We make hydrographic instruments and sell them through dealers to survey firms and water authorities.
Their crews need an uncrewed boat to map depth and current where a crewed launch is too large or unsafe.

1. Plan for 200 boats a year. This is a premium product: reliability comes before cost, but cost still counts.
2. Carry a four-beam Doppler profiler of up to 35 kg. Housings reach 180 mm in diameter, with four M6 bolts on circles of 80 to 170 mm. Beams 20 degrees from vertical must leave freely.
3. Measure depth even when no profiler is aboard.
4. Survey for 3 hours at 2 m/s, allowing 300 W on average. Use our dealers' pack: 32.4 V, 15 Ah, 75 A peak, 76 x 200 x 105 mm, 2.75 kg.
5. Reach 6 m/s to escape a current, turn on the spot, and keep weed and fingers out of the propulsion.
6. Packed for a van: at most 1.5 x 0.85 x 0.6 m. Ready to launch without profiler: at most 30 kg, for two people.
7. Draw no more than 200 mm fully laden.
8. Keep dry spaces to IP67. If swamped, stay at the surface with any permitted profiler aboard.
9. Give a live view all round, from 5 degrees below the horizon to 70 above.
10. Hold position and heading beside steel bridges, and keep its radio link at 1 km.
11. Take half the laden weight on one lifting point, and 30 N sideways at the tip of anything tall.
12. Let a dealer change a propulsion unit without opening the dry hull.

Our shop machines, cuts, forms, welds, prints and assembles. Regular suppliers cover castings, mouldings, pressings, composites, springs, rubber, electronics, coatings and marine fittings.

The designer's answer:

**What the boat has to float and lift**

I budget 19.5 kg for the boat. A sum of pieces and cables comes nearer 23 kg, so I size buoyancy for 23 + 35 = 58 kg. One lifting point takes half the budgeted laden boat: 54.5 x 9.81 / 2 = 267 N, rounded up to 280 N.

**Design decisions**

1. **A middle hull with two small side hulls.** A single hull is simpler, but narrow ones roll and broad ones drag. The middle hull is 368 mm wide. While the waterline lies below the tunnels' roof, 95 mm above the keel, the side hulls add about 2 x 0.02 m² x (0.27 m)² = 0.003 m⁴ of waterplane stiffness against heel, roughly as much again as the middle hull has. Laden, the boat floats deeper and its whole beam resists heel. Their undersides lie 36 mm above the keel. The tunnels between the hulls house the propulsion.

2. **The profiler in a central well.** Hung over the side, 0.4 m off centre, it would heel the boat with 35 x 9.81 x 0.4 = 137 N m. The well is 240 mm in bore and costs up to 7.6 litres of buoyancy.
   - A 6 mm aluminium carrier has slots for M6 bolts on circles of 76 to 180 mm. It hangs on four rods, 60 mm long or 30 mm for long housings, 350 / 4 = 88 N each. Its arms reach to 0.6 mm from the tube, which takes side loads.
   - The weight rests on the well's upper ring, so the eight thumb screws don't carry it.
   - A hose lets the well's air out 222 mm above the keel.
   - The depth sounder is permanent, flush in the bottom and 215 mm ahead of the well's centre.

3. **Flooded jet pods.** Dry motors would need rotating shaft seals, which silt wears. Open propellers would catch weed and strike the ground. Each pod's outer-rotor motor runs in the water that cools it. The ducts stay 3.5 mm above the keel's plane.
   - The 69.5 mm impeller takes 800 W at 7,200 rpm: 800 / 754 = 1.06 N m. That is the motor's full rating, with no reducer and no margin, so each speed controller's current limit is set to hold the motor to it.
   - Two M3 screws, 12 mm off the axis, drive the impeller from the rotor base with 1.06 / (2 x 0.012) = 44 N each. The shaft doesn't carry this torque.
   - Thrust at rest is estimated at 100 N. The front bearing may take 440 N.
   - At 6 m/s, 14 kg/s leaving at 10 m/s gives 14 x (10 - 6) = 56 N a pod.
   - The pods stand 336 mm apart and reverse, so thrust difference steers and no rudder is needed.
   - Grille bars 1.5 mm thick at 13 mm pitch leave gaps of 11.5 mm.

4. **Two packs in parallel.** One gives 486 Wh, or 1.6 hours at 300 W. Two give 972 Wh. At 82% efficiency a drive takes 976 W, or 36 A at the 27 V cut-off, from a 60 A controller. Both drives take 72 A and the electronics about 2 A, against one pack's 75 A peak if the other drops out. The 82% is assumed, and at 80% the sum is 76 A, so the controllers' current limits must be set from the measured draw. A stop switch on deck opens the contactor and leaves control and radio alive.

5. **Formed plastic shells.** Laminate would be lighter but needs hours of lay-up for each boat, and injection tools of this size don't suit 200 a year. Hull, deck and hatches are 2.5 mm ASA, formed over male tools, so their sides lean. ABS frames of 3 mm divide the flats. Aluminium doublers of 3 mm spread the loads of handles and masts. A 300 mm rod on its foot puts 30 N x 424 mm = 12.7 N m into the deck.

6. **Two hatches over raised coamings.** The main hatchway is 264 x 615 mm, so the 260 mm profiler mount lifts straight out. Soft sponge lets finger-turned latches close the lids. The main lid is 710 mm long with one pair of latches near its middle. Two ribs up to 70 mm deep and a cross beam keep it straight.

7. **A domed camera on the main hatch.** The tilt motor drives directly, with 0.015 N m. A 20 g camera and cradle 10 mm off balance need 0.002 N m.
   - The pan motor drives a rubber-tyred wheel on a fixed ring: 0.015 x 31 / 10.85 = 0.043 N m at the platform. A platform of 0.1 kg, 10 mm off balance on a boat heeled 20 degrees, needs 0.003 N m.
   - The 5 N spring acts through levers of 11 and 17 mm, so the tyre presses with 3.2 N. At an assumed friction of 0.5 it holds 0.05 N m.
   - A ball bearing carries the platform, and a slip ring lets it turn endlessly.

8. **Antennas and leads.** Two satellite antennas, 772 mm apart on the centre line, give heading without a compass. Four radio antennas stand on the side decks. Motor leads leave by keyed sockets on the stern slope, 220 mm above the keel, and run down outside to the pods. Leads to the hatches hang in loops at the hinges. The control box's leads plug in from outside.

**Making**

- Shells: vacuum-formed ASA, trimmed and drilled.
- Frames: laser-cut ABS. Floats: sawn closed-cell foam.
- Doublers and trays: laser-cut 5052 aluminium, with the trays folded.
- Ducts, nozzles and impellers: moulded PA6-GF30. Intakes: moulded ASA. All have draft and rounded roots.
- Stator bases, nose cones and most camera brackets: sintered PA12, which allows their hollows without tools.
- Shafts: turned 316 steel. Motor tubes and rotor bases: turned 6061 aluminium.
- Control box, drive beds, well rings and camera base: milled.
- Grilles: laser-cut 316 steel, welded.
- Bought: motors, controllers, bearings, packs, sounder, radar, camera module, antennas, latches, hinges, handles and connectors.

**Assembly and service**

1. Bond well, frames, beds and floats into the hull; fit sounder, power box and control box.
2. Fit the deck's doublers, handles, sockets and hatches while its underside is open.
3. Bond the deck on two locating pins, thread in the bleed hose and push on the fender.
4. Build each pod on the bench and screw it up with its intake, then add grille and nozzle.
5. Load packs and profiler mount through the main hatchway, and plug in the control box through the fore one.

To change a pod, unplug it on deck, take off grille and nozzle, and undo six screws. These end in blind holes in the drive bed, so the dry hull stays closed.

**Check against the brief**

1. Volume: processes suit 200 a year. Cost: not costed; parts, tools and hours must be summed before release.
2. Profiler: the bolt circles are met. Beams from a 180 mm housing clear if its face lies within (120 - 90) / tan 20° = 82 mm of the well's mouth, as it does on the 60 mm rods with any housing over 126 - 82 = 44 mm long. The 35 kg load is to be tested.
3. Depth without profiler: met.
4. Endurance: 972 / 300 = 3.2 hours at 300 W with new, warm packs. Three hours take 900 Wh, 93% of the rated charge; whether cold or aged packs still give that isn't shown, and their discharge curves must be had from the dealers. The draw at 2 m/s is to be tested.
5. Speed of 6 m/s: to be tested, as hull drag is unknown. Turning on the spot: to be tested. Weed and fingers: 11.5 mm gaps; to be tested.
6. Packed size: met, about 1.28 x 0.75 x 0.54 m with rod antennas off, over leads, handles and the fixed whip. Mass: met at the 19.5 kg budget and at 23 kg; to be weighed.
7. Draft: the hull's is estimated at 167 mm, to be tested. That leaves only 23 mm to the hull and deck seam, so the seam must be watertight. On the 60 mm rods the profiler hangs from 126 mm above the keel, which suits housings up to 126 + 33 = 159 mm long. A second set of rods, 30 mm long, goes in the box and takes housings up to 159 + 30 = 189 mm, if the profiler's plug and lead fit into the 36 mm between its end cap and the well's lid. With longer housings, or taller plugs on those over 159 mm, the limit is **missed**. Even with no rods at all the gain would be only 60 mm, and a 35 kg housing 180 mm wide and only 159 + 60 = 219 mm long would weigh 35 / 5.6 = 6.3 kg a litre, more than solid titanium, so the heaviest will be longer: how long is the buyer's longest, and may it reach below 200 mm?
8. IP67: to be tested. The main gasket is squeezed least at the lid's nose, and the latches must be tightened as the sponge settles. Swamped: **missed at full payload**. The 10.5 litres of foam are meant to keep the boat awash with a usual profiler, for which boat and profiler must still be summed by their weights in water, but can't with 35 kg. More foam would take the room of packs and leads. So a foam collar, strapped on outside the fender, must carry the heavy profilers; its volume has to be worked out from their weight in water, and it may cost drag and have to come off for the van.
9. View: the angles are met, with endless pan and -10 to +80 degrees. All round: **missed** at four bearings, where the radio antennas hide narrow strips. A camera above them would need a mast that comes off for the van; will the buyer accept strips about 3 degrees wide, which shift as the boat turns?
10. Position and heading beside steel bridges, and 1 km link: to be tested. Steel hides and reflects satellite signals, so what guides the boat when they fail has to be worked out.
11. Lifting: the handles are rated at 1,000 N against 280 N, or 284 N if the laden boat weighs 58 kg; the deck under them is to be tested. Mast load: to be tested.
12. Pod change: met.

The model that follows is drawn with the 60 mm rods and has no collar yet. The collar, and the buyer's answers on long housings and on the camera's view, must be settled before it is released.

design.py (build123d, millimetres) builds the pieces and their assembly, and ends with product, the parts list, where each made piece names the folder of its shop programs. Part 1 of 5:

FILE: design.py
"""Uncrewed hydrographic survey boat: triple hull, two flooded jet pods, profiler well, pan-tilt dome camera."""

import functools
import math

from build123d import *

# x runs to starboard, y forward from the stern and z up from the keel. Outlines are starboard corners (x, y, radius).

# Hull
WALL = 2.5
SHEER = 190  # the joint of hull and deck
PLAN = [(233, 3, 24), (238, 102, 45), (372, 187, 55), (372, 378, 140), (234, 585, 240), (236, 845, 380), (156, 1088, 210), (0, 1225, 85)]
FLANGE = 17
ROOF = 95  # roof of the two tunnels, and the spray rail ahead of them
TOPSIDE_RUN = [9, 12, 16, 18, 18, 12, 22, 40]
KEEL = [(114, 46, 32), (114, 270, 200), (184, 440, 240), (184, 790, 330), (122, 1015, 160), (0, 1120, 50)]  # middle hull
KEEL_RUN = [10, 12, 17, 17, 66, 135]
BILGE_R, CHINE_R, ROOT_R = 18, 9, 5
SPONSON = [(230, 169, 24), (319, 225, 36), (319, 361, 90), (230, 500, 27)]  # side hulls
SPONSON_RUN = [8, 8, 10, 22]
SPONSON_Z, SPONSON_R = 36, 10
FLOOR, SHELF = WALL, ROOF + WALL
FENDER_OUT, FENDER_IN, FENDER_H = 3, 9, 12
PIN_IN_FLANGE, PIN_GRIP, FLANGE_PIN_Y = (3, 5), 0.1, (8, 1191)  # two pins under the fender set the deck on the hull

# Deck and hatches
DECK_Z, LEDGE_Z = 205, 241
DECK_FLANGE = 15
DECK_RUN = [10, 9, 14, 45, 14, 5, 6, 8]
TRUNK = [(193, 15, 26), (188, 822, 84)]
TRUNK_RUN = [28, 14, 17]
TOWER = [(30, 1098, 15), (28, 1146, 14)]  # carries the radar
TOWER_RUN = [13, 4, 4]
TOWER_TOP, TOWER_R = 272, 9
MAIN_RIM = [(166, 88, 30), (166, 798, 76)]
MAIN_RUN = [14, 22]
MAIN_TOP = 290
MAIN_NOSE = (576, 800, 271)  # the crown falls from this y to that y and height
FORE_RIM = [(146, 872, 26), (140, 990, 200), (100, 1092, 40)]
FORE_RUN = [10, 10, 10]
FORE_TOP = 244
HATCH_SLOPE = 30  # of both hatches' aft faces, from upright
RIM = 8
MAIN_SEAL, FORE_SEAL = 3.6, 3.2  # the gaps under the rims
MAIN_GASKET, FORE_GASKET = (5, 6), (10, 5)  # width and free thickness of a very soft sponge, 12 kPa at a third
# The main latches' grip is set 0.5 short, for the lid's bending: 46 N at each then squeeze the gasket by 31% at the nose and 41% beside them
RIB_X, RIB_Y, RIB_DEEP, RIB_END = 84, (140, 290, 660, 744, 766), 70, 42  # two ribs from the hinges to the nose keep the long hatch straight on its gasket
RIB_HOLE = (16, 234, 274)  # diameter, y and z of the leads' way
BEAM_DEEP, BEAM_X, BEAM_LAP, BEAM_HOLE, OVER_LIP = 55, (100, 129), 24, (14, 265), 2.5  # a beam beside the latches ties them to the ribs and to the hatch's sides
KNEE = [(132, 215, 20), (172, 172, 40), (187, SHELF, 1)]  # inner edge of the knees that tie the main strikes to the hull
MAIN_COAMING, FORE_COAMING = [27, 15, 30], [27, 15, 15, 15]  # set in from the rims
COAMING_DROP, COAMING_RUN, COAMING_LIP, COAMING_R = 27, 4, 15, 9  # top of the coamings under the hatches' tops
CAMERA_Y, CAMERA_PAD = 502, (128, 7, 7)
AFT_GNSS_Y, AFT_GNSS_PAD = 208, (72, 7, 7)
FORE_GNSS_Y, FORE_GNSS_PAD = 980, (72, 2.5, 2.5)  # low, so that the main hatch's nose passes this antenna when the fore hatch stands open

# Deck fittings
STUD, STUD_PITCH, STUD_L, STUD_HOLE = 16, 1.5, 10, 16.5  # M16 x 1.5 stems of the panel fittings
PANEL_NUT = (19, 4)
STEM, STEM_L, STEM_HOLE, STEM_NUT = 12, 8, 12.5, (15, 4)  # M12 x 1.5 stems of the lamps and of the control box's sockets
HINGE_X, HINGE_R, HINGE_UP, HINGE_GAP = 76, 6.5, 7, 7.5
HINGE_LEAF, HINGE_T, HINGE_HOLES, HINGE_PITCH = 31, 6, 19, 36
MAIN_HINGE_W, FORE_HINGE_W, HATCH_OPEN = 60, 50, 95
HINGE_PLATE = (48, 13, 6)  # behind the light fore hinges
LEDGE_DOUBLER, HATCH_DOUBLER = (80, 62, -19.5), (80, 36, 0)  # behind the main hinges, from fold to fold: width, depth and their middle's offset
MAIN_LATCH, FORE_LATCH = (122, 468, 0), (70, 1043, 21)  # x, y and the way that the cam points
STRIKE, STRIKE_REACH = (7, 30, 5), (13.8, 15.6)  # blocks under the lips, and how far each lies from its latch
STRIKE_RAMP = [(1, 0), (8, 1.4), (STRIKE[1] / 2, 3.8)]  # from the middle outward, and how far the face falls back there
CAM_REACH, CAM_W, CAM_T, CAM_RAMP = 21, 14, 3.5, (4.5, 2.6)
HANDLE_SPAN, BOW_SPAN, STRAP_D = 156, 104, 17
HANDLE_FOOT, HANDLE_PITCH = (36, 26, 9), 18
WING_HANDLE, WAIST_HANDLE, BOW_HANDLE_Y, STERN_HANDLE_Z = (207, 264, 0), (191, 770, 3.5), 1113, 217  # side handles: x, y and the turn toward the bow
DOUBLER_T = 3  # aluminium bonded under the deck spreads the loads of handles, masts and hinges to its folds and frames
WING_DOUBLER = [(188, 92, 4), (206, 92, 6), (232, 160, 20), (232, 372, 6), (188, 372, 4)]
WAIST_DOUBLER = [(182, 664, 4), (209, 664, 6), (209, 800, 60), (200, 862, 60), (189, 900, 6), (140, 900, 6), (140, 836, 10), (182, 790, 30)]
BOW_DOUBLER = [(106, 1079, 4), (96, 1100, 20), (50, 1142, 6), (31, 1142, 3), (31, 1097, 10)]  # forks round the tower
STERN_DOUBLER = (210, 40, 0)
AFT_ANTENNA, FORE_ANTENNA = (205, 122), (166, 868)
MAST_H, COUPLING_H, ROD_D = 108, 16, 19
LONG_ROD, SHORT_ROD, WHIP = 300, 200, 332
GNSS_D, GNSS_H = 64, 22
SWITCH_AT = (210, 408)  # power to port, stop to starboard
VENT_X, VENT_Z = 30, 222  # in the trunk's forward slope: the hull's vent to port and the well's air outlet to starboard, 55 above the deepest waterline
SOCKET_X, SOCKET_Z, SOCKET_D, SOCKET_HOLE, PLUG_L = 131, 220, 20, 20.5, 40
RADAR, RADAR_Z = (38, 32, 15), 251
LAMP_D, LAMP_Z = 20, 226  # in the fore hatch's forward sides, 50 clear of the deepest waterline
DRAIN_Z = 36

# Well and sounder
WELL_Y, WELL_BORE, WELL_WALL, WELL_TOP = 560, 240, 2.5, 190
RECESS, RECESS_RUN = 4, 10
WELL_D, WELL_RING_T, WELL_RING_BORE, WELL_SCREW_R = 270, 10, WELL_BORE + 2 * WELL_WALL + 0.4, 129
WELL_LIP, WELL_SPIGOT = 2, 243  # each ring stops on the tube's end; its spigot enters the hull's bottom, or is the lid's stop
WELL_SEAL, WELL_SEAL_FREE, ADAPTER_T, ADAPTER_W = 2, 3, 3, 260
CARRIER_T, CARRIER_HUB, CARRIER_ARM, CARRIER_PLAY = 6, (84, 52), 26, 0.6  # its arms reach the tube's wall, which takes side loads
CARRIER_SLOT, CARRIER_ROD_R, CARRIER_ROD = (6.6, 38, 90), 104, 60  # the profiler's own M6 bolts, on any circle from 76 to 180
GRIP_SPAN, GRIP_H, GRIP_D = 96, 42, 10
BLEED_Z, BLEED_ELBOW, BLEED_HOSE, BARB = 168, 46, (8, 11), (5, 17)  # the well's air leaves by a hose that rises all the way
SOUNDER_Y, SOUNDER_D, SOUNDER_STEM, SOUNDER_HOLE, SOUNDER_H = 775, 64, 44, 45, 46

# Frames, and floats that keep the swamped boat awash with a usual profiler aboard, though not with its greatest payload
PANEL = 3
AFT_BULKHEAD_Y, FORE_BULKHEAD_Y = 412, 714  # their forward faces
STRINGER_X, STRINGER_Y = 221, (150, 500)
KEELSON_H, AFT_KEELSON, FORE_KEELSON, FORE_KEELSON_X = 36, (74, AFT_BULKHEAD_Y - PANEL), (FORE_BULKHEAD_Y, 890), 47
WIRE_WAY = (150, 150, 44)  # x, z and diameter of the cable ways
WING_FLOAT = (100, 95, 184, 432, 32, 56)  # width, height, aft and fore end at its middle, and their mitres
SPONSON_FLOAT, SPONSON_FLOAT_X = (50, ROOF - SPONSON_Z, 228, 372, 32, 56), 274
BILGE_FLOAT = (152, 120, 79, 35)  # length, height, width at half height, and the bevel that follows the hull's side
STERN_FLOAT, STERN_FLOAT_Y = (256, 88, 80), 84
BOW_FLOAT = (36, 80, 1100, 41, 48)  # depth, height, y and half length at its middle, mitre
BEARER, BEARER_PITCH = (120, 14, 10), 90

# Pods, in which z runs aft from the stator base and y is up
POD_X, POD_Y, POD_Z = 168, 124, 44
# At 7200 rpm and 800 W a pod passes 14 litres a second; its jet of 10 m/s pushes 42 N at 7 m/s, and about 100 N at rest.
IMPELLER_D, TIP_GAP, HUB_D = 69.5, 0.75, 44
BLADES, BLADE_START, BLADE_Z, BLADE_PITCH = 3, 8, (40, 56), (50, 62)  # the pitch grows from the leading to the trailing edge
BLADE_EDGE, BLADE_BELLY, BLADE_ROOT = 1.5, 2.6, 1.35  # thickness at the tip's two edges and at its middle, and its growth toward the hub
HUB_DRAFT, SHUT_OFF = 1, 3  # degrees; the mould's halves shut on each other at both edges of a blade
SLEEVE_Z = 33
DUCT_R = IMPELLER_D / 2 + TIP_GAP
DUCT_Z, DUCT_WALL, DUCT_FLANGE, INLET_R, LIP_R, DRAFT = (-32, 62), 3, 4.5, 40.5, 1.2, 0.6
FOOT_TOP, FOOT_T, FOOT_W, FOOT_Z = ROOF - POD_Z, 4, 56, (-57, 81)
FOOT_SCREW_X, FOOT_SCREW_Z, INTAKE_SCREW_Z = 21, (74, -50), -147
LEAD_D, LEAD_Y, CORE_D = 10, 44.5, 3.6  # cores of 4 mm2
HEAD_W, HEAD_Z, HEAD_WALL, HEAD_PLAY = 15, (-30, 16), 2, 0.2  # the lead's sheath ends in this head, potted in polyurethane
LEAD_GRIP, LEAD_GRIP_Z = 9.7, (30, 44)  # beads in the foot's groove pinch the sheath
ARM_Z, ARM_T, ARM_R, SIDE_PAD = (-24, -2), 8, 38, 42
SIDE_HOLE = 3.1  # close on the two side screws, so that the arms stay on their seats and the motor can't rock in the duct
NOSE_Z, NOSE_SCREW_R, NOSE_POCKET = -52, 16, 6.2
NOZZLE_END, NOZZLE_D, NOZZLE_WALL, NOZZLE_FLANGE, NOZZLE_SCREW_R = 122, 52, 2.2, 3, 44
TAIL_END = 146  # the tail cone fills the middle of the mouth, and leaves a ring too narrow for a finger
VANES, VANE_Z, VANE_T, VANE_LAND = 7, (66, 90), 1.4, 1.1  # the land: what stands of a vane where its root fillets end, on the hub and in the mouth
CORNER_R, PYLON_ROOT_R, BLADE_ROOT_R, VANE_ROOT_R = 1, 1.5, 1.2, 0.8  # inside corners of the mouldings, about half the wall that they meet
SHAFT_D, SEAT_D, SHAFT_THREADS, SHAFT_Z = 8, 6, (4, 5), (-11, 71)  # M4 at the front, drawn to 1 N m, and M5 at the rotor, to 2.5 N m
COLLAR_D, COLLAR_T, BOSS_PROUD = 12, 1.5, 0.2  # the nut clamps the rotor base on the shaft's collar by a boss that stands proud of the impeller
RUNNING_FIT, SLIDING_FIT, PRESS_FIT, BOND, LEAD_IN = 0.05, 0.02, 0.02, 0.1, 0.4
THRUST_BEARING, THRUST_RING, THRUST_Z = (5, 19, 6), 10.2, -3  # 635 and its inner ring: it takes the thrust both ways, 100 N of the 440 N that it may
TAIL_BEARING, TAIL_RING = (8, 12, 3.5), 9.4  # MR128: the shaft slides in it, so that it takes no thrust
BEARING_GRIP = 0.01  # the middle of M7: the outer rings press in lightly and can be drawn
BORE_CLIP = (20, 1.1, 1.5)  # groove for DIN 472, 19 x 1, and the land before it
TUBE_Z, TUBE_D, TUBE_FLANGE, TUBE_PILOT, TUBE_SHOULDER, TUBE_SCREW_R = (THRUST_Z - sum(BORE_CLIP[1:]), 48), 14, 5, 23, 17, 15
TUBE_BORE, TUBE_RELIEF = 11, (16, 0.6)
LEAD_HOLE_R, LEAD_HOLE_D, LEAD_ANGLES = 15.5, 5, (66, 90, 114)
STATOR_D, STACK_Z, ROTOR_D, ROTOR_BORE, ROTOR_Z = 33, (11, 43), 40, 36, (8, 55)  # the rotor's ring is thick enough to carry its magnets' flux
BASE_Z, DRIVE_SCREW_R, BASE_HOLE_D = (50.5, 58), 12, 5
# An intake fills the tunnel ahead of each pod and opens in the plane of the keel, which is still wetted when the boat planes.
INTAKE_PLAN = [(43, POD_Y - DUCT_Z[0], 2), (43, 272, 120), (0, 372, 12)]
INTAKE_Z, INTAKE_WALL, INTAKE_PLAY, INTAKE_COLLAR = 1, 2, 0.2, (6, 30)  # its collar slides over the duct's lip: length, and the gap above and below
INTAKE_MOUTH, INTAKE_RAMP, INTAKE_BEND = 77, (178, 294), 60  # its bore at the duct, y of the ramp's head and toe, and the radius at its head
INTAKE_POST, INTAKE_GRIP, INTAKE_DRAIN = (12, 8.5), 7, (4, 330)  # hollow posts round its four screws, and what these clamp under the roof
GUARD_T, GUARD_Y, GUARD_WINDOW, GUARD_RAIL = 2, (147, 310), (176, 292), 5  # the grille lies flush in the intake's bottom
GUARD_FIXINGS, GUARD_BOSS = [(36, 152), (19.5, 303)], (9, 8)
GUARD_BARS, GUARD_PITCH, GUARD_BAR, GUARD_TAB = 5, 13, (1.5, 8), 4  # edge-on to the stream, and too close for a finger
BED_W, BED_T, BED_H, BED_RIB, BED_THREAD = 54, 2.5, 13, 10, 10
BED_PIN, BED_PIN_X, BED_PIN_OUT = (4, 8), 10.5, 2.2
ESC = (40, 76, 22)

# Supply and control
PACK, PACK_X, PACK_Y = (76, 200, 105), 45, 240
TRAY_T, TRAY_R, TRAY_SIDE, TRAY_TAB = 1.5, 1.5, 26, 14
STRAP, PACK_STOP = (25, 1.5), 15
BOARD_T, POWER_T = 1.6, 2
POWER_BOX, POWER_BOX_Z, POWER_WALL, POWER_LID = (240, 120, 44), 108, 2.5, 10
POWER_BOX_SCREWS, POWER_BOX_R, POWER_SEAL, POWER_SEAL_FREE = (226, 106), 7, 1.2, 1.5
TOP_GLANDS, SIDE_GLAND_Y, GLAND_H = {"control": -96, "power switch": 60, "stop switch": 84}, 14, 30
PACK_GLAND_X, PACK_CORE_D, PACK_CORE_PITCH = (-69, -38), 6, 6.5  # cores of 10 mm2: either pack alone may feed the whole boat
POWER_BOARD, POWER_HOLES, POWER_AT, POWER_POST = (160, 100), (150, 90), (-26, 0), 10
POWER_TERMINALS = {"port pack": ((-49, 30), (-38, 13)), "starboard pack": ((-13, 30), (-23, 13)), "port drive": ((56, 7), (70, 7)), "starboard drive": ((56, 31), (70, 31))}  # plus, minus
POWER_PLUGS = {"to contactor": (-29, 42), "from contactor": (1, 19), "control": (-68, -23), "power switch": (72, -12), "stop switch": (72, -22), "coil": (72, -32)}
PILOT_PLUGS = {"supply": (-47.5, -35), "port drive": (-28, -39), "profiler": (0, -39), "camera": (28, -39), "starboard drive": (47.5, -39), "radar": (-28, 39), "lamps": (28, 39)}
NET_JACK, NET_JACK_PEGS, PEG_D = (-54, 20), (11.43, -2), 3.25  # RJ45 jack
CAMERA_PLUGS = {"supply": (0, -16), "tilt": (19, 15), "pan": (-19, 15), "sensor": (0, 24)}
CONTACTOR_AT, CONTACTOR_PITCH = (88, -16), 54
BOX, BOX_Y, BOX_R, BOX_WALL, BOX_FLOOR, BOX_POCKET_R = (156, 116, 46), 988, 5, 3, 2.5, 17
BOX_SCREWS, BOX_LID_T, BOX_SEAL, BOX_SEAL_FREE = (145, 105), 1.5, 1.4, 2
BOX_FOOT, BOX_FOOT_T, BOX_MOUNT_X, BOX_MOUNT_Y = [(91, -58, 5), (91, 22, 20), (80, 58, 5)], 3, 85, (-42, 12)  # screwed down from above, within the fore hatchway
CONTROL_PLAN = [(172, -100, 6), (132, 24, 20), (104, 52, 6)]  # the tray, from the middle of the box
BOX_BEARER = (146, 945, 17)  # x, y and the turn toward the bow
PORT_PITCH, PORT_Y = 28, 43  # the sockets stand in the lid, in sight and reach under the fore hatch
AFT_PORTS, FORE_PORTS = ("supply", "port drive", "profiler", "camera", "starboard drive"), {"radar": 90, "sounder": -90, "lamps": 0}  # with the way that each lead leaves
M12_ELBOW = (26, 24)  # height and reach of an angled plug
JACK_Z, JACKS = 35, (-24, 0, 24)
PILOT_BOARD, PILOT_HOLES, PILOT_Z, PILOT_POST = (136, 96), (116, 76), 8, 18
MODULE, MODULE_PITCH, MODULE_PLATE_T = (34, 64, 12), 38, 1.5

# Camera. Its z runs up from the base's underside.
CAMERA_D, CAMERA_H, CAMERA_RING_H = 124, 16, 6
CAMERA_SEAL, CAMERA_SEAL_FREE = 1, 1.5
CAMERA_SCREW_R, CAMERA_MOUNT_R, CAMERA_THREAD = 56.5, 55, 12
SHROUD_R, SHROUD_TOP, SHROUD_FLANGE = (50, 43), 46, (60.2, 3)
DOME_R, DOME_Z, DOME_FOOT, DOME_WALL, DOME_DRAFT = 39, 63, 36, 2, 3
CAMERA_STEP, CAMERA_WELL, CAMERA_BOSS = (46, 10), (33, 3), (21.5, 12)  # radius and height
CAMERA_FLOOR, GROMMET, CODE_THREAD, RACE_THREAD = 2, (4, 7, 10, 1), 9, 8  # the floor is closed; a grommet's bore, groove, rim and lip
CAMERA_GROOVE = (49, 2.8, 1.5)  # radius, width and depth for an O-ring 96 x 2
PAN_BEARING, PAN_RING, PAN_SHOULDER = (17, 26, 5), 19.9, 23.5  # 6803
SPINDLE_Z, SPINDLE_FLANGE, SPINDLE_BORE, SPINDLE_SCREW_R = (4, 15, 21), 30, 8.6, 11.5
CIRCLIP_GROOVE, CIRCLIP = (16.4, 1.3), (1.75, 1.2)  # snap ring SW 17, which has no lugs
SLIP_RING_D, SLIP_RING_STUB = 8.5, (-3, 9)
CODE_R, CODE_SCREW_R, CODE_T, CODE_SLOTS = (11.8, 29), 18.2, 1, 24
CAMERA_BOARD_D = 62
RACE_R, RACE_SCREW_R, WHEEL_X, WHEEL_R, TYRE, TYRE_SQUEEZE = (28.5, 35.5), 40.5, -31, 11, 3, 0.15
YOKE_Z, YOKE_R, YOKE_T, TILT_X, PAN_X = (33, 36), 24, 5.5, 19.5, -24
STEPPER_D, STEPPER_L, STEPPER_EARS, STEPPER_SHAFT = 15, 15, 21, (3, 11)  # geared 50 to 1: 0.36 degrees a step
TILT_RANGE, TILT_STOP_R, TILT_STOP_D = (-10, 80), 12, 4  # at power-up the tilt homes against the pin
ROCKER_AT, ROCKER_HUB, ROCKER_PIN, ROCKER_PLAY, ROCKER_SWING = (-14, 47), (7, 18), (3, 26), 0.25, 2.5  # the pan motor rocks on a pin, and so takes up 0.7 either way at its tyre
SPRING_X, SPRING_PEG = -3, (4, 1.5)  # under the rocker's tail
SPRING_WIRE, SPRING_D, SPRING_COILS, SPRING_FREE, SPRING_FITTED = 0.5, 6, 4, 14, 8  # its 5 N press the tyre on the race with 3 N
CONNECTOR, CONNECTOR_Y = (12, 26, 12), 416
WHEEL_W, WHEEL_RIM_R, WHEEL_SEAT, WHEEL_BORE = 5, 9.8, 16.8, STEPPER_SHAFT[0] + BOND  # the seat stretches the tyre by 5%
SENSOR = (16, 10, 6)  # side of the camera module, and its length behind and ahead of the tilt axis

UP = (Align.CENTER, Align.CENTER, Align.MIN)
DOWN = (Align.CENTER, Align.CENTER, Align.MAX)
FLIP = Rot(180, 0, 0)
CUT = Mode.SUBTRACT


# ---------------------------------------------------------------- outlines, bodies and places


def both(half):
    """A whole outline from its starboard corners, stern to bow."""
    return half + [(-x, y, r) for x, y, r in half[::-1] if x]


def sides(half, values):
    """A value for every side of such an outline, from those of the stern, the starboard sides and the bow."""
    return values + (values[:0:-1] if half[-1][0] == 0 else values[-2:0:-1])


def inset(corners, by, least=3):
    """The corners with each side moved inward."""
    by = by if isinstance(by, list) else [by] * len(corners)
    out = []
    for k, (x, y, r) in enumerate(corners):
        before, after = corners[k - 1], corners[(k + 1) % len(corners)]
        u, v = Vector(x - before[0], y - before[1]).normalized(), Vector(after[0] - x, after[1] - y).normalized()
        a, b, turn = by[k], by[(k + 1) % len(corners)], u.cross(v).Z
        p = Vector(x, y) + (v * a - u * b) / turn
        out.append((p.X, p.Y, max(r - math.copysign(1, turn) * (a + b) / 2, least)))
    return out


def outline(corners, z=0):
    """The face within rounded corners."""
    with BuildLine() as line:
        FilletPolyline([(x, y, z) for x, y, r in corners], radius=[r for x, y, r in corners], close=True)
    face = Face(Wire(line.edges()))
    return face if face.normal_at().Z > 0 else -face


def profile(*points, plane=Plane.XZ):
    """A sketch through corners; on XZ they are (radius, height) of something round."""
    with BuildSketch(plane) as sketch:
        Polygon(*points, align=None)
    return sketch.sketch


def round_part(*points):
    """Something round, from its corners (radius, height)."""
    with BuildPart() as p:
        revolve(profile(*points))
    return p.part


def turned(side):
    """A solid within the corners (radius, z) of its side."""
    return round_part((0, side[0][1]), *side, (0, side[-1][1]))


def tier(corners, root, top, runs, wall=0, least=16):
    """A body from an outline at its root to its top, each side leaning in by its run; with wall, the room inside it."""
    runs = runs if isinstance(runs, list) else [runs] * len(corners)
    rise = abs(top - root)
    moves = [wall * (math.hypot(run, rise) - run) / rise for run in runs]
    ends = (corners, root), (inset(corners, runs, least), top)
    return Solid.make_loft([outline(inset(c, moves), z - math.copysign(wall, top - root)).outer_wire() for c, z in ends], ruled=True)


def rounded_tier(corners, root, top, runs, radius, wall, least=16):
    with BuildPart() as p:
        add(tier(corners, root, top, runs, wall, least))
        fillet(level(p, top - math.copysign(wall, top - root)), radius - wall)
    return p.part


def pad(y, z, d, high, run, wall):
    """A low round pad on the centre line; with wall, the room inside it."""
    move = wall * math.tan(math.atan2(high, run) / 2)
    return Pos(0, y, z - wall) * Solid.make_cone(d / 2 + run - move, d / 2 - move, high)


def level(part, z):
    """The edges that lie at one height."""
    return [e for e in part.edges() if all(abs((e @ t).Z - z) < 0.01 for t in (0, 0.5, 1))]


def rims(part, d):
    """The round edges of one diameter."""
    return part.edges().filter_by(GeomType.CIRCLE).filter_by(lambda e: abs(2 * e.radius - d) < 0.01)


def roots(part, z):
    """The edges at which something rises from the large level face at z."""
    face = max((f for f in part.faces().filter_by(GeomType.PLANE) if abs(f.center().Z - z) < 0.01), key=lambda f: f.area)
    return [e for w in face.inner_wires() for e in w.edges()]


def bend(edge, width, angle, radius, t):
    """A bend at an edge of a sheet (x along it, y outward, z through the sheet), and the plane on which the flange goes on."""
    axis = Axis(edge.from_local_coords((0, 0, t + radius if angle > 0 else -radius)), edge.x_dir * math.copysign(1, angle))
    section = Face(Wire.make_polygon([edge.from_local_coords((x * width / 2, 0, z)) for x, z in ((-1, 0), (1, 0), (1, t), (-1, t))]))
    turned = Solid.revolve(section, abs(angle), axis)
    origin = axis.position + (edge.origin - axis.position).rotate(Axis((0, 0, 0), axis.direction), abs(angle))
    return turned, Plane(origin, edge.x_dir, edge.z_dir.rotate(Axis((0, 0, 0), axis.direction), abs(angle)))


def place(origin, normal=(0, 0, 1), across=(1, 0, 0)):
    return Plane(origin, across, normal).location


def on_side(corners, side, along, root, top, run, z):
    """A place on a leaning side of a tier, its z pointing out and its x along the side."""
    a, b = Vector(corners[side - 1][:2]), Vector(corners[side][:2])
    way = (b - a).normalized()
    out = Vector(way.Y, -way.X)
    origin = a + (b - a) * along - out * (run * (z - root) / (top - root)) + Vector(0, 0, z)
    return place(origin, out * abs(top - root) + Vector(0, 0, math.copysign(run, top - root)), way)


def within(foot, root, top, run, z):
    """How far out the inside of a tier's leaning wall lies at a height."""
    return foot - (run * (z - root) + WALL * math.hypot(run, top - root)) / (top - root)


def ring(radius, angles, z=0):
    return [Pos(radius * math.cos(math.radians(a)), radius * math.sin(math.radians(a)), z) for a in angles]


def grid(sizes, z=0):
    return [Pos(i * sizes[0] / 2, j * sizes[1] / 2, z) for j in (-1, 1) for i in (-1, 1)]


def pair(pitch, y=0, z=0):
    return [Pos(i * pitch / 2, y, z) for i in (-1, 1)]


def each(outer, inner):
    """Every inner place within every outer one."""
    return [a * b for a in outer for b in (inner if isinstance(inner, list) else [inner])]


def lifted(places, z):
    return each(places, Pos(0, 0, z))


def drills(holes):
    """The cylinders that make holes (place, diameter) through a shell."""
    return [at * Solid.make_cylinder(d / 2, WALL + 4, Plane.XY.offset(-WALL - 2)) for at, d in holes]


SIDES = (-1, 1)  # port, starboard
AFT = (0, -1, 0)
HULL_SHEER = inset(both(PLAN), FLANGE, 22)
MAIN_COAMING_FOOT = inset(both(MAIN_RIM), sides(MAIN_RIM, MAIN_COAMING), 16)
FORE_COAMING_FOOT = inset(both(FORE_RIM), sides(FORE_RIM, FORE_COAMING), 16)
MAIN_OPENING = inset(MAIN_COAMING_FOOT, COAMING_RUN + COAMING_LIP, 8)
FORE_OPENING = inset(FORE_COAMING_FOOT, COAMING_RUN + COAMING_LIP, 8)

# Places on the deck and the hatches; each has its z pointing out of the shell.
STERN_SLOPE = on_side(both(TRUNK), 0, 0.5, SHEER + WALL, LEDGE_Z, TRUNK_RUN[0], STERN_HANDLE_Z)
SOCKETS = each([on_side(both(TRUNK), 0, 0.5, SHEER + WALL, LEDGE_Z, TRUNK_RUN[0], SOCKET_Z)], pair(2 * SOCKET_X))
SIDE_HANDLES = [Pos(s * x, y, DECK_Z) * Rot(0, 0, (turn - 90) * s) for x, y, turn in (WING_HANDLE, WAIST_HANDLE) for s in SIDES]
STERN_HANDLE = STERN_SLOPE * Rot(0, 0, 180)
BOW_HANDLE = Pos(0, BOW_HANDLE_Y, DECK_Z)
HANDLE_FEET = each(SIDE_HANDLES + [STERN_HANDLE], pair(HANDLE_SPAN)) + each([BOW_HANDLE], pair(BOW_SPAN))
HANDLE_BOLTS = each(HANDLE_FEET, pair(HANDLE_PITCH))
MAIN_AXIS = Pos(0, MAIN_RIM[0][1] - HINGE_GAP, LEDGE_Z + HINGE_UP)
FORE_AXIS = Pos(0, FORE_RIM[0][1] - HINGE_GAP, DECK_Z + HINGE_UP)
MAIN_HINGES, FORE_HINGES = each([MAIN_AXIS], pair(2 * HINGE_X)), each([FORE_AXIS], pair(2 * HINGE_X))
HINGE_ON_DECK = Pos(0, -HINGE_HOLES, -HINGE_UP)
MAIN_FOOT, FORE_FOOT = [Pos(0, HINGE_GAP + RIM, seal + WALL - HINGE_UP) * Rot(90 - HATCH_SLOPE, 0, 0) for seal in (MAIN_SEAL, FORE_SEAL)]
HINGE_ON_HATCH = Pos(0, HINGE_HOLES + 1, 0)
DECK_LEAVES = each(MAIN_HINGES + FORE_HINGES, HINGE_ON_DECK)
MAIN_LEAVES, FORE_LEAVES = each(MAIN_HINGES, MAIN_FOOT * HINGE_ON_HATCH), each(FORE_HINGES, FORE_FOOT * HINGE_ON_HATCH)
LATCHES = [Pos(s * x, y, z) * Rot(0, 0, 90 - s * (90 - turn)) for (x, y, turn), z in ((MAIN_LATCH, MAIN_TOP), (FORE_LATCH, FORE_TOP)) for s in SIDES]
GNSS = [Pos(0, AFT_GNSS_Y, MAIN_TOP + AFT_GNSS_PAD[1]), Pos(0, FORE_GNSS_Y, FORE_TOP + FORE_GNSS_PAD[1])]
MASTS = [Pos(s * x, y, DECK_Z) for x, y in (AFT_ANTENNA, FORE_ANTENNA) for s in SIDES]
POWER_SWITCH, SWITCH = [Pos(s * SWITCH_AT[0], SWITCH_AT[1], DECK_Z) for s in SIDES]
SKIN_FITTING, VENT = each([on_side(both(TRUNK), 2, 0.5, SHEER + WALL, LEDGE_Z, TRUNK_RUN[2], VENT_Z)], pair(2 * VENT_X))
LAMPS = [on_side(inset(both(FORE_RIM), RIM), side, 0.5, DECK_Z + FORE_SEAL + WALL, FORE_TOP, FORE_RUN[1], LAMP_Z) for side in (4, 2)]
LATCH_FRAME_Y = MAIN_LATCH[1] + STRIKE[1] / 2 + PANEL  # forward face of the beam and the knees
FLANGE_PINS = [Pos(0, y, SHEER) for y in FLANGE_PIN_Y]
RADAR_SEAT = on_side(both(TOWER), 2, 0.5, DECK_Z, TOWER_TOP, TOWER_RUN[2], RADAR_Z)
CAMERA_SEAT = Pos(0, CAMERA_Y, MAIN_TOP + CAMERA_PAD[1])
CAMERA_MOUNTS = ring(CAMERA_MOUNT_R, (0, 90, 180, 270))
CAMERA_SCREWS = ring(CAMERA_SCREW_R, range(15, 375, 60))

# Places on and in the hull
DRAIN = on_side(both(KEEL), 0, 0.5, ROOF, 0, KEEL_RUN[0], DRAIN_Z)
SOUNDER = Pos(0, SOUNDER_Y, RECESS) * FLIP
WELL = Pos(0, WELL_Y, 0)
WELL_SCREWS = ring(WELL_SCREW_R, [45 * (k + 0.5) for k in range(8)])
WELL_RINGS = [WELL * Pos(0, 0, RECESS + WALL) * FLIP, WELL * Pos(0, 0, WELL_TOP)]
CARRIER_ANGLES = (45, 135, 225, 315)
CARRIER_RODS = ring(CARRIER_ROD_R, CARRIER_ANGLES)
ADAPTER_SOCKET = Pos(0, 98)
BLEED = place((0, WELL_BORE / 2 + WELL_WALL, BLEED_Z), (0, 1, 0), (0, 0, 1))  # on the well's tube
PODS = [Location((s * POD_X, POD_Y, POD_Z), (90, 0, 0)) for s in SIDES]
BED_RIBS = [POD_Y - z for z in (*FOOT_SCREW_Z, INTAKE_SCREW_Z)]
POD_SCREWS = [Pos(s * POD_X + i * FOOT_SCREW_X, y, ROOF) * FLIP for y in BED_RIBS for s in SIDES for i in SIDES]
BED_POD_HOLES, BED_TOP_HOLES = [Pos(i * FOOT_SCREW_X, y) * FLIP for y in BED_RIBS for i in SIDES], [Pos(0, y, BED_H) for y in BED_RIBS[1:]]
BED_PIN_HOLES = [Pos(BED_PIN_X, y) * FLIP for y in BED_RIBS[::2]]
BEDS = [Pos(s * POD_X, 0, SHELF) for s in SIDES]
AFT_BULKHEAD, FORE_BULKHEAD = place((0, AFT_BULKHEAD_Y, 0), AFT), place((0, FORE_BULKHEAD_Y, 0), AFT)
POWER_POSTS = each([Pos(*POWER_AT)], grid(POWER_HOLES))  # these in the power box
CONTACTOR_BOLTS = each([Pos(*CONTACTOR_AT) * Rot(0, 0, 90)], pair(CONTACTOR_PITCH))
POWER_MOUNTS = [(at, 3.4) for at in POWER_POSTS] + [(at, 4.5) for at in CONTACTOR_BOLTS]
PACK_GLANDS = [place((x, POWER_BOX[1] / 2, GLAND_H), (0, 1, 0)) for x in PACK_GLAND_X]
POWER_GLANDS = {**{name: place((x, POWER_BOX[1] / 2, GLAND_H), (0, 1, 0)) for name, x in TOP_GLANDS.items()},
                **{name: place((s * POWER_BOX[0] / 2, SIDE_GLAND_Y, GLAND_H), (s, 0, 0), (0, 1, 0)) for name, s in zip(("port drive", "starboard drive"), SIDES)}}
BEARERS = [Pos(0, PACK_Y + i * (PACK[1] + TRAY_TAB) / 2, FLOOR) for i in SIDES] + [Pos(s * BOX_BEARER[0], BOX_BEARER[1], SHELF) * Rot(0, 0, 90 + s * BOX_BEARER[2]) for s in SIDES]
BEARER_HOLES = each(BEARERS, pair(BEARER_PITCH, z=BEARER[2]))
BOX_PORTS = {**{name: Pos((k - 2) * PORT_PITCH, -PORT_Y) * Rot(0, 0, -90) for k, name in enumerate(AFT_PORTS)},
             **{name: Pos((k - 1) * PORT_PITCH, PORT_Y) * Rot(0, 0, turn) for k, (name, turn) in enumerate(FORE_PORTS.items())}}
BOX_MOUNTS = [Pos(s * BOX_MOUNT_X, y) for y in BOX_MOUNT_Y for s in SIDES]
BOX_JACKS = [place((s * BOX[0] / 2, y, JACK_Z), (s, 0, 0), (0, 1, 0)) for s in SIDES for y in JACKS]
MODULES = [Pos(i * MODULE_PITCH, 0) for i in (-1, 0, 1)]
MODULE_SCREWS = [Pos(0, i * (MODULE[1] / 2 - 6)) for i in SIDES]

# Places in a pod and in the camera
TUBE_SCREWS = ring(TUBE_SCREW_R, (0, 180, 270))
LEAD_HOLES = ring(LEAD_HOLE_R, LEAD_ANGLES)
NOSE_SCREWS = ring(NOSE_SCREW_R, (35, 215))
DRIVE_SCREWS = ring(DRIVE_SCREW_R, (0, 180))
BASE_HOLES = ring(DRIVE_SCREW_R, (60, 120, 240, 300))
NOZZLE_SCREWS = ring(NOZZLE_SCREW_R, (45, 135, 225, 315))
FOOT_HOLES = [place((i * FOOT_SCREW_X, FOOT_TOP - FOOT_T, z), (0, -1, 0)) for z in FOOT_SCREW_Z for i in SIDES]
INTAKE_HOLES = [Pos(i * FOOT_SCREW_X, y, ROOF - INTAKE_GRIP) for y in BED_RIBS[1:] for i in SIDES]  # these two in the boat's y and z
GUARD_HOLES = [Pos(i * x, y) * FLIP for x, y in GUARD_FIXINGS for i in SIDES]
ARM_MID = sum(ARM_Z) / 2
SIDE_SCREWS = [place((s * SIDE_PAD, 0, ARM_MID), (s, 0, 0), (0, 1, 0)) for s in SIDES]
SPINDLE_SCREWS = ring(SPINDLE_SCREW_R, (90, 210, 330))
CODE_SCREWS = ring(CODE_SCREW_R, (90, 210, 330))
RACE_SCREWS = ring(RACE_SCREW_R, (30, 150, 270))

HULL_HOLES = ([(at, 4.5) for at in POD_SCREWS + each([WELL * Pos(0, 0, RECESS) * FLIP], WELL_SCREWS)] + [(DRAIN, STUD_HOLE)]
              + [(at, BED_PIN[0] + 0.2) for at in lifted(each(BEDS, BED_PIN_HOLES), WALL)] + [(at, PIN_IN_FLANGE[0] - PIN_GRIP) for at in each(FLANGE_PINS, FLIP * Pos(0, 0, WALL))])
HULL_OPENINGS = [(WELL * Pos(0, 0, RECESS) * FLIP, WELL_SPIGOT + 0.4), (SOUNDER, SOUNDER_HOLE)]
DECK_HOLES = ([(at, 5.5) for at in HANDLE_BOLTS] + [(at, 4.5) for at in each(DECK_LEAVES, pair(HINGE_PITCH))] + [(at, PIN_IN_FLANGE[0] + 0.5) for at in lifted(FLANGE_PINS, WALL)]
              + [(at, STUD_HOLE) for at in (*MASTS, VENT, SKIN_FITTING, POWER_SWITCH, SWITCH, RADAR_SEAT)] + [(at, SOCKET_HOLE) for at in SOCKETS])
MAIN_HOLES = [(at, 4.5) for at in each(MAIN_LEAVES, pair(HINGE_PITCH)) + each([CAMERA_SEAT], CAMERA_MOUNTS)] + [(at, STUD_HOLE) for at in (*LATCHES[:2], GNSS[0], CAMERA_SEAT)]
FORE_HOLES = [(at, 4.5) for at in each(FORE_LEAVES, pair(HINGE_PITCH))] + [(at, STUD_HOLE) for at in (*LATCHES[2:], GNSS[1])] + [(at, STEM_HOLE) for at in LAMPS]


# ---------------------------------------------------------------- shells


@functools.cache
def hull_body(wall=0):
    """The three hulls under a slab at the flange; with wall, the room inside them."""
    with BuildPart() as p:
        add(rounded_tier(HULL_SHEER, SHEER - WALL, ROOF, sides(PLAN, TOPSIDE_RUN), CHINE_R, wall, 20))
        add(rounded_tier(both(KEEL), ROOF, 0, sides(KEEL, KEEL_RUN), BILGE_R, wall, 30))
        sponson = rounded_tier(SPONSON, ROOF, SPONSON_Z, SPONSON_RUN, SPONSON_R, wall, 12)
        add([sponson, sponson.mirror(Plane.YZ)])
        fillet(roots(p, ROOF + wall), ROOT_R + wall)
        with Locations((0, 600, SHEER - WALL + wall)):
            Box(800, 1250, 20, align=UP)
        fillet(roots(p, SHEER - WALL + wall), ROOT_R + wall)
        add([pad(WELL_Y, 0, WELL_D + 2, RECESS, RECESS_RUN, -wall), pad(SOUNDER_Y, 0, SOUNDER_D + 2, RECESS, RECESS_RUN, -wall)], mode=CUT)  # flush seats
    return p.part


def make_hull():
    with BuildPart() as p:
        add(hull_body())
        extrude(outline(both(PLAN), -1), SHEER + 1, mode=Mode.INTERSECT)
        add([hull_body(WALL), *drills(HULL_HOLES + HULL_OPENINGS)], mode=CUT)
    return p.part


@functools.cache
def deck_body(wall=0):
    """Side decks, trunk, coamings and radar tower on a slab at the flange; with wall, the room inside them."""
    with BuildPart() as p:
        with Locations((0, 600, SHEER + WALL - wall)):
            Box(800, 1250, 20, align=DOWN)
        add([rounded_tier(inset(both(PLAN), DECK_FLANGE, 22), SHEER + WALL, DECK_Z, sides(PLAN, DECK_RUN), 6, wall),
             rounded_tier(both(TRUNK), SHEER + WALL, LEDGE_Z, sides(TRUNK, TRUNK_RUN), 7, wall),
             rounded_tier(MAIN_COAMING_FOOT, LEDGE_Z, MAIN_TOP - COAMING_DROP, COAMING_RUN, COAMING_R, wall, 12),
             rounded_tier(FORE_COAMING_FOOT, DECK_Z, FORE_TOP - COAMING_DROP, COAMING_RUN, COAMING_R, wall, 12),
             rounded_tier(both(TOWER), DECK_Z, TOWER_TOP, sides(TOWER, TOWER_RUN), TOWER_R, wall, 12)])
    return p.part


def make_deck():
    with BuildPart() as p:
        add(deck_body())
        extrude(outline(both(PLAN), SHEER), MAIN_TOP - SHEER, mode=Mode.INTERSECT)
        add(deck_body(WALL), mode=CUT)
        extrude([outline(MAIN_OPENING, SHEER), outline(FORE_OPENING, SHEER)], MAIN_TOP - SHEER, mode=CUT)
        add(drills(DECK_HOLES), mode=CUT)
    return p.part


def hatch_runs(rim, runs, rise):
    return sides(rim, [rise * math.tan(math.radians(HATCH_SLOPE))] + runs)


def crown(wall, foot):
    """The main hatch seen from the side, down to a height."""
    start, end, low = MAIN_NOSE
    radius = ((end - start) ** 2 + (MAIN_TOP - low) ** 2) / (2 * (MAIN_TOP - low))
    with BuildSketch() as s:
        with BuildLine():
            flat = Line((0, MAIN_TOP - wall), (start, MAIN_TOP - wall))
            nose = JernArc(flat @ 1, (1, 0), radius - wall, -12)
            Polyline(nose @ 1, ((nose @ 1).X, foot), (0, foot), flat @ 0)
        make_face()
    return s.sketch


@functools.cache
def main_hatch_body(wall=0):
    """The long lid on a slab at its rim, its crown falling toward the bow; with wall, the room inside it."""
    base, top = LEDGE_Z + MAIN_SEAL + WALL, MAIN_TOP + 2
    with BuildPart() as p:
        add(tier(inset(both(MAIN_RIM), RIM), base, top, hatch_runs(MAIN_RIM, MAIN_RUN, top - base), wall, 18))
        extrude(Plane.YZ * crown(wall, SHEER), 200, both=True, mode=Mode.INTERSECT)
        fillet([e for e in p.edges() if min((e @ t).Z for t in (0, 1)) > base + 5 and (e.center() - Vector(0, MAIN_NOSE[0], MAIN_TOP - wall)).length > 1], 14 - wall)
        add([pad(CAMERA_Y, MAIN_TOP, *CAMERA_PAD, wall), pad(AFT_GNSS_Y, MAIN_TOP, *AFT_GNSS_PAD, wall)])
        with Locations((0, 440, base - wall)):
            Box(400, 780, 20, align=DOWN)
    return p.part


@functools.cache
def fore_hatch_body(wall=0):
    base = DECK_Z + FORE_SEAL + WALL
    with BuildPart() as p:
        add(rounded_tier(inset(both(FORE_RIM), RIM), base, FORE_TOP, hatch_runs(FORE_RIM, FORE_RUN, FORE_TOP - base), 10, wall, 14))
        add(pad(FORE_GNSS_Y, FORE_TOP, *FORE_GNSS_PAD, wall))
        with Locations((0, 980, base - wall)):
            Box(350, 280, 20, align=DOWN)
    return p.part


def hatch(body, rim, underside, holes):
    with BuildPart() as p:
        add(body())
        extrude(outline(both(rim), underside), 100, mode=Mode.INTERSECT)
        add(body(WALL), mode=CUT)
        add(drills(holes), mode=CUT)
    return p.part


def make_main_hatch():
    return hatch(main_hatch_body, MAIN_RIM, LEDGE_Z + MAIN_SEAL, MAIN_HOLES)


def make_fore_hatch():
    return hatch(fore_hatch_body, FORE_RIM, DECK_Z + FORE_SEAL, FORE_HOLES)


HATCH_ROOF, CLEAR_OF_LIP = MAIN_TOP - WALL, MAIN_TOP - COAMING_DROP + OVER_LIP


def make_hatch_rib():
    """Butts on its hinge's doubler, follows the crown and is notched for the beam; x runs forward."""
    start, first, second, end, tip = RIB_Y
    doubler = (MAIN_LEAVES[0] * Pos(0, 0, -WALL - DOUBLER_T)).position
    heel = lambda z: doubler.Y + (z - doubler.Z) * math.tan(math.radians(HATCH_SLOPE))
    with BuildPart() as p:
        extrude(outline([(heel(CLEAR_OF_LIP), CLEAR_OF_LIP, 1), (start, CLEAR_OF_LIP, 40), (first, HATCH_ROOF - RIB_DEEP, 100), (second, HATCH_ROOF - RIB_DEEP, 100), (end - 2, HATCH_ROOF - RIB_END, 6),
                         (end, CLEAR_OF_LIP, 3), (tip, CLEAR_OF_LIP, 1), (tip, HATCH_ROOF, 1), (heel(HATCH_ROOF), HATCH_ROOF, 8)]), PANEL)
        extrude(crown(WALL, SHEER), PANEL, dir=(0, 0, 1), mode=Mode.INTERSECT)
        with Locations((LATCH_FRAME_Y - PANEL / 2, HATCH_ROOF)):
            Box(PANEL + 2 * BOND, 2 * BEAM_LAP, PANEL, align=UP, mode=CUT)
        with Locations(RIB_HOLE[1:]):
            Hole(RIB_HOLE[0] / 2)
    return p.part


def make_hatch_beam():
    """Crosses the ribs in half laps, and reaches over the coaming to the hatch's sides."""
    side = lambda z: within(MAIN_RIM[0][0] - RIM, LEDGE_Z + MAIN_SEAL + WALL, MAIN_TOP + 2, MAIN_RUN[0], z)
    with BuildPart() as p:
        extrude(outline(both([(BEAM_X[0], HATCH_ROOF - BEAM_DEEP, 10), (BEAM_X[1], CLEAR_OF_LIP, 6), (side(CLEAR_OF_LIP), CLEAR_OF_LIP, 1), (side(HATCH_ROOF), HATCH_ROOF, 14 - WALL)])), PANEL)
        with Locations(*pair(2 * RIB_X, HATCH_ROOF - BEAM_DEEP)):
            Box(PANEL + 2 * BOND, 2 * (BEAM_DEEP - BEAM_LAP), PANEL, align=UP, mode=CUT)
        with Locations((0, BEAM_HOLE[1])):  # for the camera's lead
            Hole(BEAM_HOLE[0] / 2)
    return p.part


def make_latch_knee():
    """Stands on the tunnel's roof against the stringer, and follows side deck, trunk and coaming up to the strike."""
    (aft_x, aft_y, _), (fore_x, fore_y, _) = TRUNK
    deck, ledge, lip = DECK_Z - WALL, LEDGE_Z - WALL, MAIN_TOP - COAMING_DROP - WALL
    trunk = lambda z: within(aft_x + (fore_x - aft_x) * (LATCH_FRAME_Y - aft_y) / (fore_y - aft_y), SHEER + WALL, LEDGE_Z, TRUNK_RUN[1], z)
    coaming = lambda z: within(MAIN_COAMING_FOOT[0][0], LEDGE_Z, lip + WALL, COAMING_RUN, z)
    with BuildPart() as p:
        extrude(outline([(STRINGER_X, SHELF, 1), (STRINGER_X, deck, 1), (trunk(deck), deck, 0), (trunk(ledge), ledge, 7 - WALL), (coaming(ledge), ledge, 0), (coaming(lip), lip, COAMING_R - WALL),
                         (KNEE[0][0], lip, 1), *KNEE]), PANEL)
    return p.part

def make_latch_strike():
    """Its ramps give the cam 3.8 of draw over 60 degrees, so that fingers shut the hatch."""
    wide, long, high = STRIKE
    with BuildPart() as p:
        extrude(profile(*[(-y, z) for y, z in STRIKE_RAMP[::-1]], *STRIKE_RAMP, (long / 2, high), (-long / 2, high), plane=Plane.YZ), wide / 2, both=True)
    return p.part


def gasket_edges(rim, wide):
    return inset(both(rim), 1), inset(both(rim), 1 + wide)


def hatch_gasket(rim, wide, thick):
    outer, inner = gasket_edges(rim, wide)
    with BuildPart() as p:
        extrude(outline(outer), thick)
        extrude(outline(inner), thick, mode=CUT)
    return p.part


def make_main_gasket():
    return hatch_gasket(MAIN_RIM, *MAIN_GASKET)


def make_fore_gasket():
    return hatch_gasket(FORE_RIM, *FORE_GASKET)


def make_fender():
    """A rubber channel round both flanges."""
    with BuildPart() as p:
        extrude(outline(inset(both(PLAN), -FENDER_OUT), SHEER - FENDER_H / 2), FENDER_H)
        fillet(p.edges().filter_by(Axis.Z, reverse=True), 4.5)
        extrude(outline(inset(both(PLAN), FENDER_IN), SHEER), FENDER_H, both=True, mode=CUT)
        extrude(outline(both(PLAN), SHEER), WALL, both=True, mode=CUT)
    return p.part


# ---------------------------------------------------------------- frames, floats and well


def bulkhead(half, holes):
    """An upright panel; half is its starboard edge (x, z, radius), holes are (place, diameter)."""
    with BuildPart() as p:
        extrude(outline(both(half)), PANEL)
        for at, d in holes + [(Pos(s * WIRE_WAY[0], WIRE_WAY[1]), WIRE_WAY[2]) for s in SIDES]:
            with Locations(at):
                Hole(d / 2)
        with Locations((0, FLOOR)):  # limber hole
            Hole(8)
    return p.part


def make_aft_bulkhead():
    under = LEDGE_Z - WALL
    half = [(147, FLOOR, 18), (165, SHELF, 6), (STRINGER_X, SHELF, 1), (STRINGER_X, 150, 3), (187, 170, 6), (170, under, 6), (152, under, 2), (138, 180, 20)]
    holes = [(Pos(0, POWER_BOX_Z) * at, d) for at, d in POWER_MOUNTS] + [(Pos(POWER_AT[0] + x, POWER_BOX_Z), 64) for x in (-36, 36)]
    return bulkhead(half, holes)


def make_fore_bulkhead():
    under, doubler = LEDGE_Z - WALL, DECK_Z - WALL - DOUBLER_T
    half = [(137, FLOOR, 26), (180, SHELF, 6), (201, SHELF, 8), (212, SHEER - 5, 3), (211, doubler, 4), (180, doubler, 2), (170, under, 6), (152, under, 2), (138, 180, 20)]
    return bulkhead(half, [(Pos(x, 104), 100) for x in (-58, 58)] + [(Pos(0, BLEED_Z), BLEED_HOSE[1] + 2)])


def make_stringer():
    """Stands on the tunnel's roof and carries the side deck; x runs forward."""
    start, end = STRINGER_Y
    high = DECK_Z - WALL - SHELF
    with BuildPart() as p:
        with BuildSketch():
            with Locations(((start + end) / 2, high / 2)):
                RectangleRounded(end - start, high, 6)
                with GridLocations(82, 0, 4, 1):
                    Circle(31, mode=CUT)
            with Locations((SWITCH_AT[1], high)):  # room for the switch's nut
                RectangleRounded(36, 18, 4, mode=CUT)
            with Locations((WING_DOUBLER[-1][1] + 1, high)):  # the doubler lies here
                Rectangle(end, 2 * DOUBLER_T, align=(Align.MAX, Align.CENTER), mode=CUT)
        extrude(amount=PANEL)
    return p.part


def keelson(span, notches=()):
    """Stands on the bottom and divides its flat; x runs forward."""
    start, end = span
    with BuildPart() as p:
        with BuildSketch():
            with Locations(((start + end) / 2, KEELSON_H / 2)):
                RectangleRounded(end - start, KEELSON_H, 3)
            for y in notches:
                with Locations((y, 0)):
                    RectangleRounded(BEARER[1] + 1, 2 * BEARER[2] + 1, 1, mode=CUT)
        extrude(amount=PANEL)
    return p.part


def make_aft_keelson():
    return keelson(AFT_KEELSON, [at.position.Y for at in BEARERS[:2]])


def make_fore_keelson():
    return keelson(FORE_KEELSON)


def mitred(width, high, start, end, first, second):
    """A length of foam bar along y whose ends are cut askew."""
    a, b = (width / 2 * math.tan(math.radians(m)) for m in (first, second))
    with BuildPart() as p:
        extrude(profile((-width / 2, start - a), (width / 2, start + a), (width / 2, end - b), (-width / 2, end + b), plane=Plane.XY), high / 2, both=True)
    return p.part


def make_wing_float():
    return mitred(*WING_FLOAT)


def make_bow_float():
    deep, high, _, half, mitre = BOW_FLOAT
    return mitred(deep, high, -half, half, mitre, mitre)


def make_sponson_float():
    return mitred(*SPONSON_FLOAT)


def make_bilge_float():
    """Lies against its keelson, and widens upward with the hull."""
    long, high, wide, bevel = BILGE_FLOAT
    lean = high / 2 * math.tan(math.radians(bevel))
    with BuildPart() as p:
        extrude(profile((0, 0), (wide - lean, 0), (wide + lean, high), (0, high)), long / 2, both=True)
    return p.part


def make_stern_float():
    with BuildPart() as p:
        Box(*STERN_FLOAT, align=UP)
    return p.part


def make_bearer():
    with BuildPart() as p:
        Box(*BEARER, align=UP)
        with Locations(*pair(BEARER_PITCH, z=BEARER[2])):
            Hole(2)  # M4
    return p.part


WELL_TUBE_Z = (RECESS + WALL + WELL_LIP, WELL_TOP - WELL_LIP)


def make_well_tube():
    foot, top = WELL_TUBE_Z
    with BuildPart() as p:
        with BuildSketch(Plane.XY.offset(foot)):
            Circle(WELL_BORE / 2 + WELL_WALL)
            Circle(WELL_BORE / 2, mode=CUT)
        extrude(amount=top - foot)
        with Locations(BLEED):
            Hole(BLEED_HOSE[0] / 2, WELL_WALL + 1)
    return p.part


def make_well_ring():
    bore, seat, spigot, foot = WELL_BORE / 2, WELL_RING_BORE / 2, WELL_SPIGOT / 2, -WELL_RING_T
    with BuildPart() as p:
        revolve(profile((bore, WELL_SEAL), (bore, -WELL_LIP), (seat, -WELL_LIP), (seat, foot), (WELL_D / 2, foot), (WELL_D / 2, 0), (spigot, 0), (spigot, WELL_SEAL)))
        chamfer(rims(p, WELL_RING_BORE).sort_by(Axis.Z)[0], 2 * LEAD_IN)
        chamfer(rims(p, WELL_SPIGOT).sort_by(Axis.Z)[-1], LEAD_IN)
        with Locations(*WELL_SCREWS):
            Hole(2.5, WELL_RING_T - 2)
    return p.part


def disc(d, t, holes):
    """A round plate with holes (places, diameter)."""
    with BuildPart() as p:
        Cylinder(d / 2, t, align=UP)
        for places, size in holes:
            with Locations(*places):
                Hole(size / 2)
    return p.part


def make_well_plate():
    """Closes the well flush when no profiler is aboard."""
    with BuildPart() as p:
        add(disc(WELL_D, RECESS, [([Pos()], 8)]))
        with Locations(*lifted(WELL_SCREWS, RECESS)):
            CounterSinkHole(2.25, 4.5, counter_sink_angle=90)
    return p.part


def make_well_gasket():
    return disc(WELL_D, WELL_SEAL_FREE, [([Pos()], WELL_SPIGOT + 0.4), (WELL_SCREWS, 4.5)])


def make_profiler_adapter():
    """Its two flats let it lift straight through the hatchway."""
    with BuildPart() as p:
        add(disc(WELL_D, ADAPTER_T, [(WELL_SCREWS + CARRIER_RODS + pair(GRIP_SPAN), 4.5), ([ADAPTER_SOCKET], STUD_HOLE)]))
        Box(ADAPTER_W, 2 * WELL_D, ADAPTER_T, align=UP, mode=Mode.INTERSECT)
    return p.part


def make_profiler_carrier():
    """The profiler is bolted under it by its end cap, and its connector stands in the middle."""
    (hub, window), (slot, near, far) = CARRIER_HUB, CARRIER_SLOT
    with BuildPart() as p:
        with BuildSketch() as s:
            for angle in CARRIER_ANGLES[:2]:
                SlotOverall(WELL_BORE - 2 * CARRIER_PLAY, CARRIER_ARM, angle)
            Circle(hub / 2)
            fillet(s.vertices().filter_by(lambda v: Vector(v).length < hub), 8)
            Circle(window / 2, mode=CUT)
            with PolarLocations((near + far) / 2, len(CARRIER_ANGLES), CARRIER_ANGLES[0]):
                SlotCenterToCenter(far - near, slot, mode=CUT)
            with Locations(*CARRIER_RODS):
                Circle(2.25, mode=CUT)
        extrude(amount=CARRIER_T)
    return p.part


def make_hinge_plate():
    wide, deep, t = HINGE_PLATE
    with BuildPart() as p:
        with BuildSketch():
            RectangleRounded(wide, deep, 4)
            with Locations(*pair(HINGE_PITCH)):
                Circle(2, mode=CUT)  # M4
        extrude(amount=t)
    return p.part


def doubler(corners, holes):
    """A plate within corners, with holes (places, diameter) as they lie in plan."""
    with BuildPart() as p:
        extrude(outline(corners), DOUBLER_T)
        for places, d in holes:
            with Locations(*[(at.position.X, at.position.Y) for at in places]):
                Hole(d / 2)
    return p.part


def oblong(wide, deep, middle):
    return both([(wide / 2, middle - deep / 2, 6), (wide / 2, middle + deep / 2, 6)])


def make_wing_doubler():
    return doubler(WING_DOUBLER, [(HANDLE_BOLTS[4:8], 5.5), (MASTS[1:2], STUD_HOLE)])


def make_waist_doubler():
    return doubler(WAIST_DOUBLER, [(HANDLE_BOLTS[12:16], 5.5), (MASTS[3:], STUD_HOLE)])


def make_bow_doubler():
    return doubler(both(BOW_DOUBLER), [(HANDLE_BOLTS[20:], 5.5)])


def make_stern_doubler():
    return doubler(oblong(*STERN_DOUBLER), [(each(pair(HANDLE_SPAN), pair(HANDLE_PITCH)), 5.5)])


CLINCH_HOLE = 5.4  # self-clinching nut M4


def make_ledge_doubler():
    return doubler(oblong(*LEDGE_DOUBLER), [(pair(HINGE_PITCH), CLINCH_HOLE)])


def make_hatch_doubler():
    return doubler(oblong(*HATCH_DOUBLER), [(pair(HINGE_PITCH), CLINCH_HOLE)])


# ---------------------------------------------------------------- pods


def foil(start, end, t, plane):
    """A strut's section along the flow; the plane's x runs aft."""
    with BuildSketch(plane) as s:
        with Locations(((start + end) / 2, 0)):
            Ellipse((end - start) / 2, t / 2)
    return s.sketch


def radial(angle, radius):
    """The plane across a spoke of a pod."""
    way = Vector(1, 0, 0).rotate(Axis.Z, angle)
    return Plane(way * radius, (0, 0, 1), way)


def drafted(length):
    return length * math.tan(math.radians(DRAFT))


def cross_bars(play, front):
    """The ends of the four arms, or with play their recesses; they widen toward the inlet."""
    with BuildPart() as p:
        for angle in (0, 90):
            for z in (ARM_Z[1], front):
                grow = 2 * (play + drafted(ARM_Z[1] - z))
                with BuildSketch(Plane.XY.offset(z)):
                    Rectangle(2 * ARM_R + grow, ARM_T + grow, angle)
            loft()
    return p.part


def water_way():
    """The water's way through the duct, from the crest of its lip."""
    (front, back), crest = DUCT_Z, INLET_R - LIP_R - 0.4
    throat = (DUCT_R + drafted(back - front - 10), front + 10)
    with BuildPart() as p:
        with BuildSketch(Plane.XZ):
            with BuildLine():
                Polyline((crest, front), (0, front), (0, back), (DUCT_R, back), throat)
                bell = TangentArc(throat, (crest - LIP_R, front + LIP_R), tangent=(drafted(1), -1))
                TangentArc((crest, front), bell @ 1, tangent=(-1, 0))
            make_face()
        revolve(axis=Axis.Z)
    return p.part


def duct_bore():
    with BuildPart() as p:
        add([water_way(), cross_bars(0.2, DUCT_Z[0])])
    return p.part
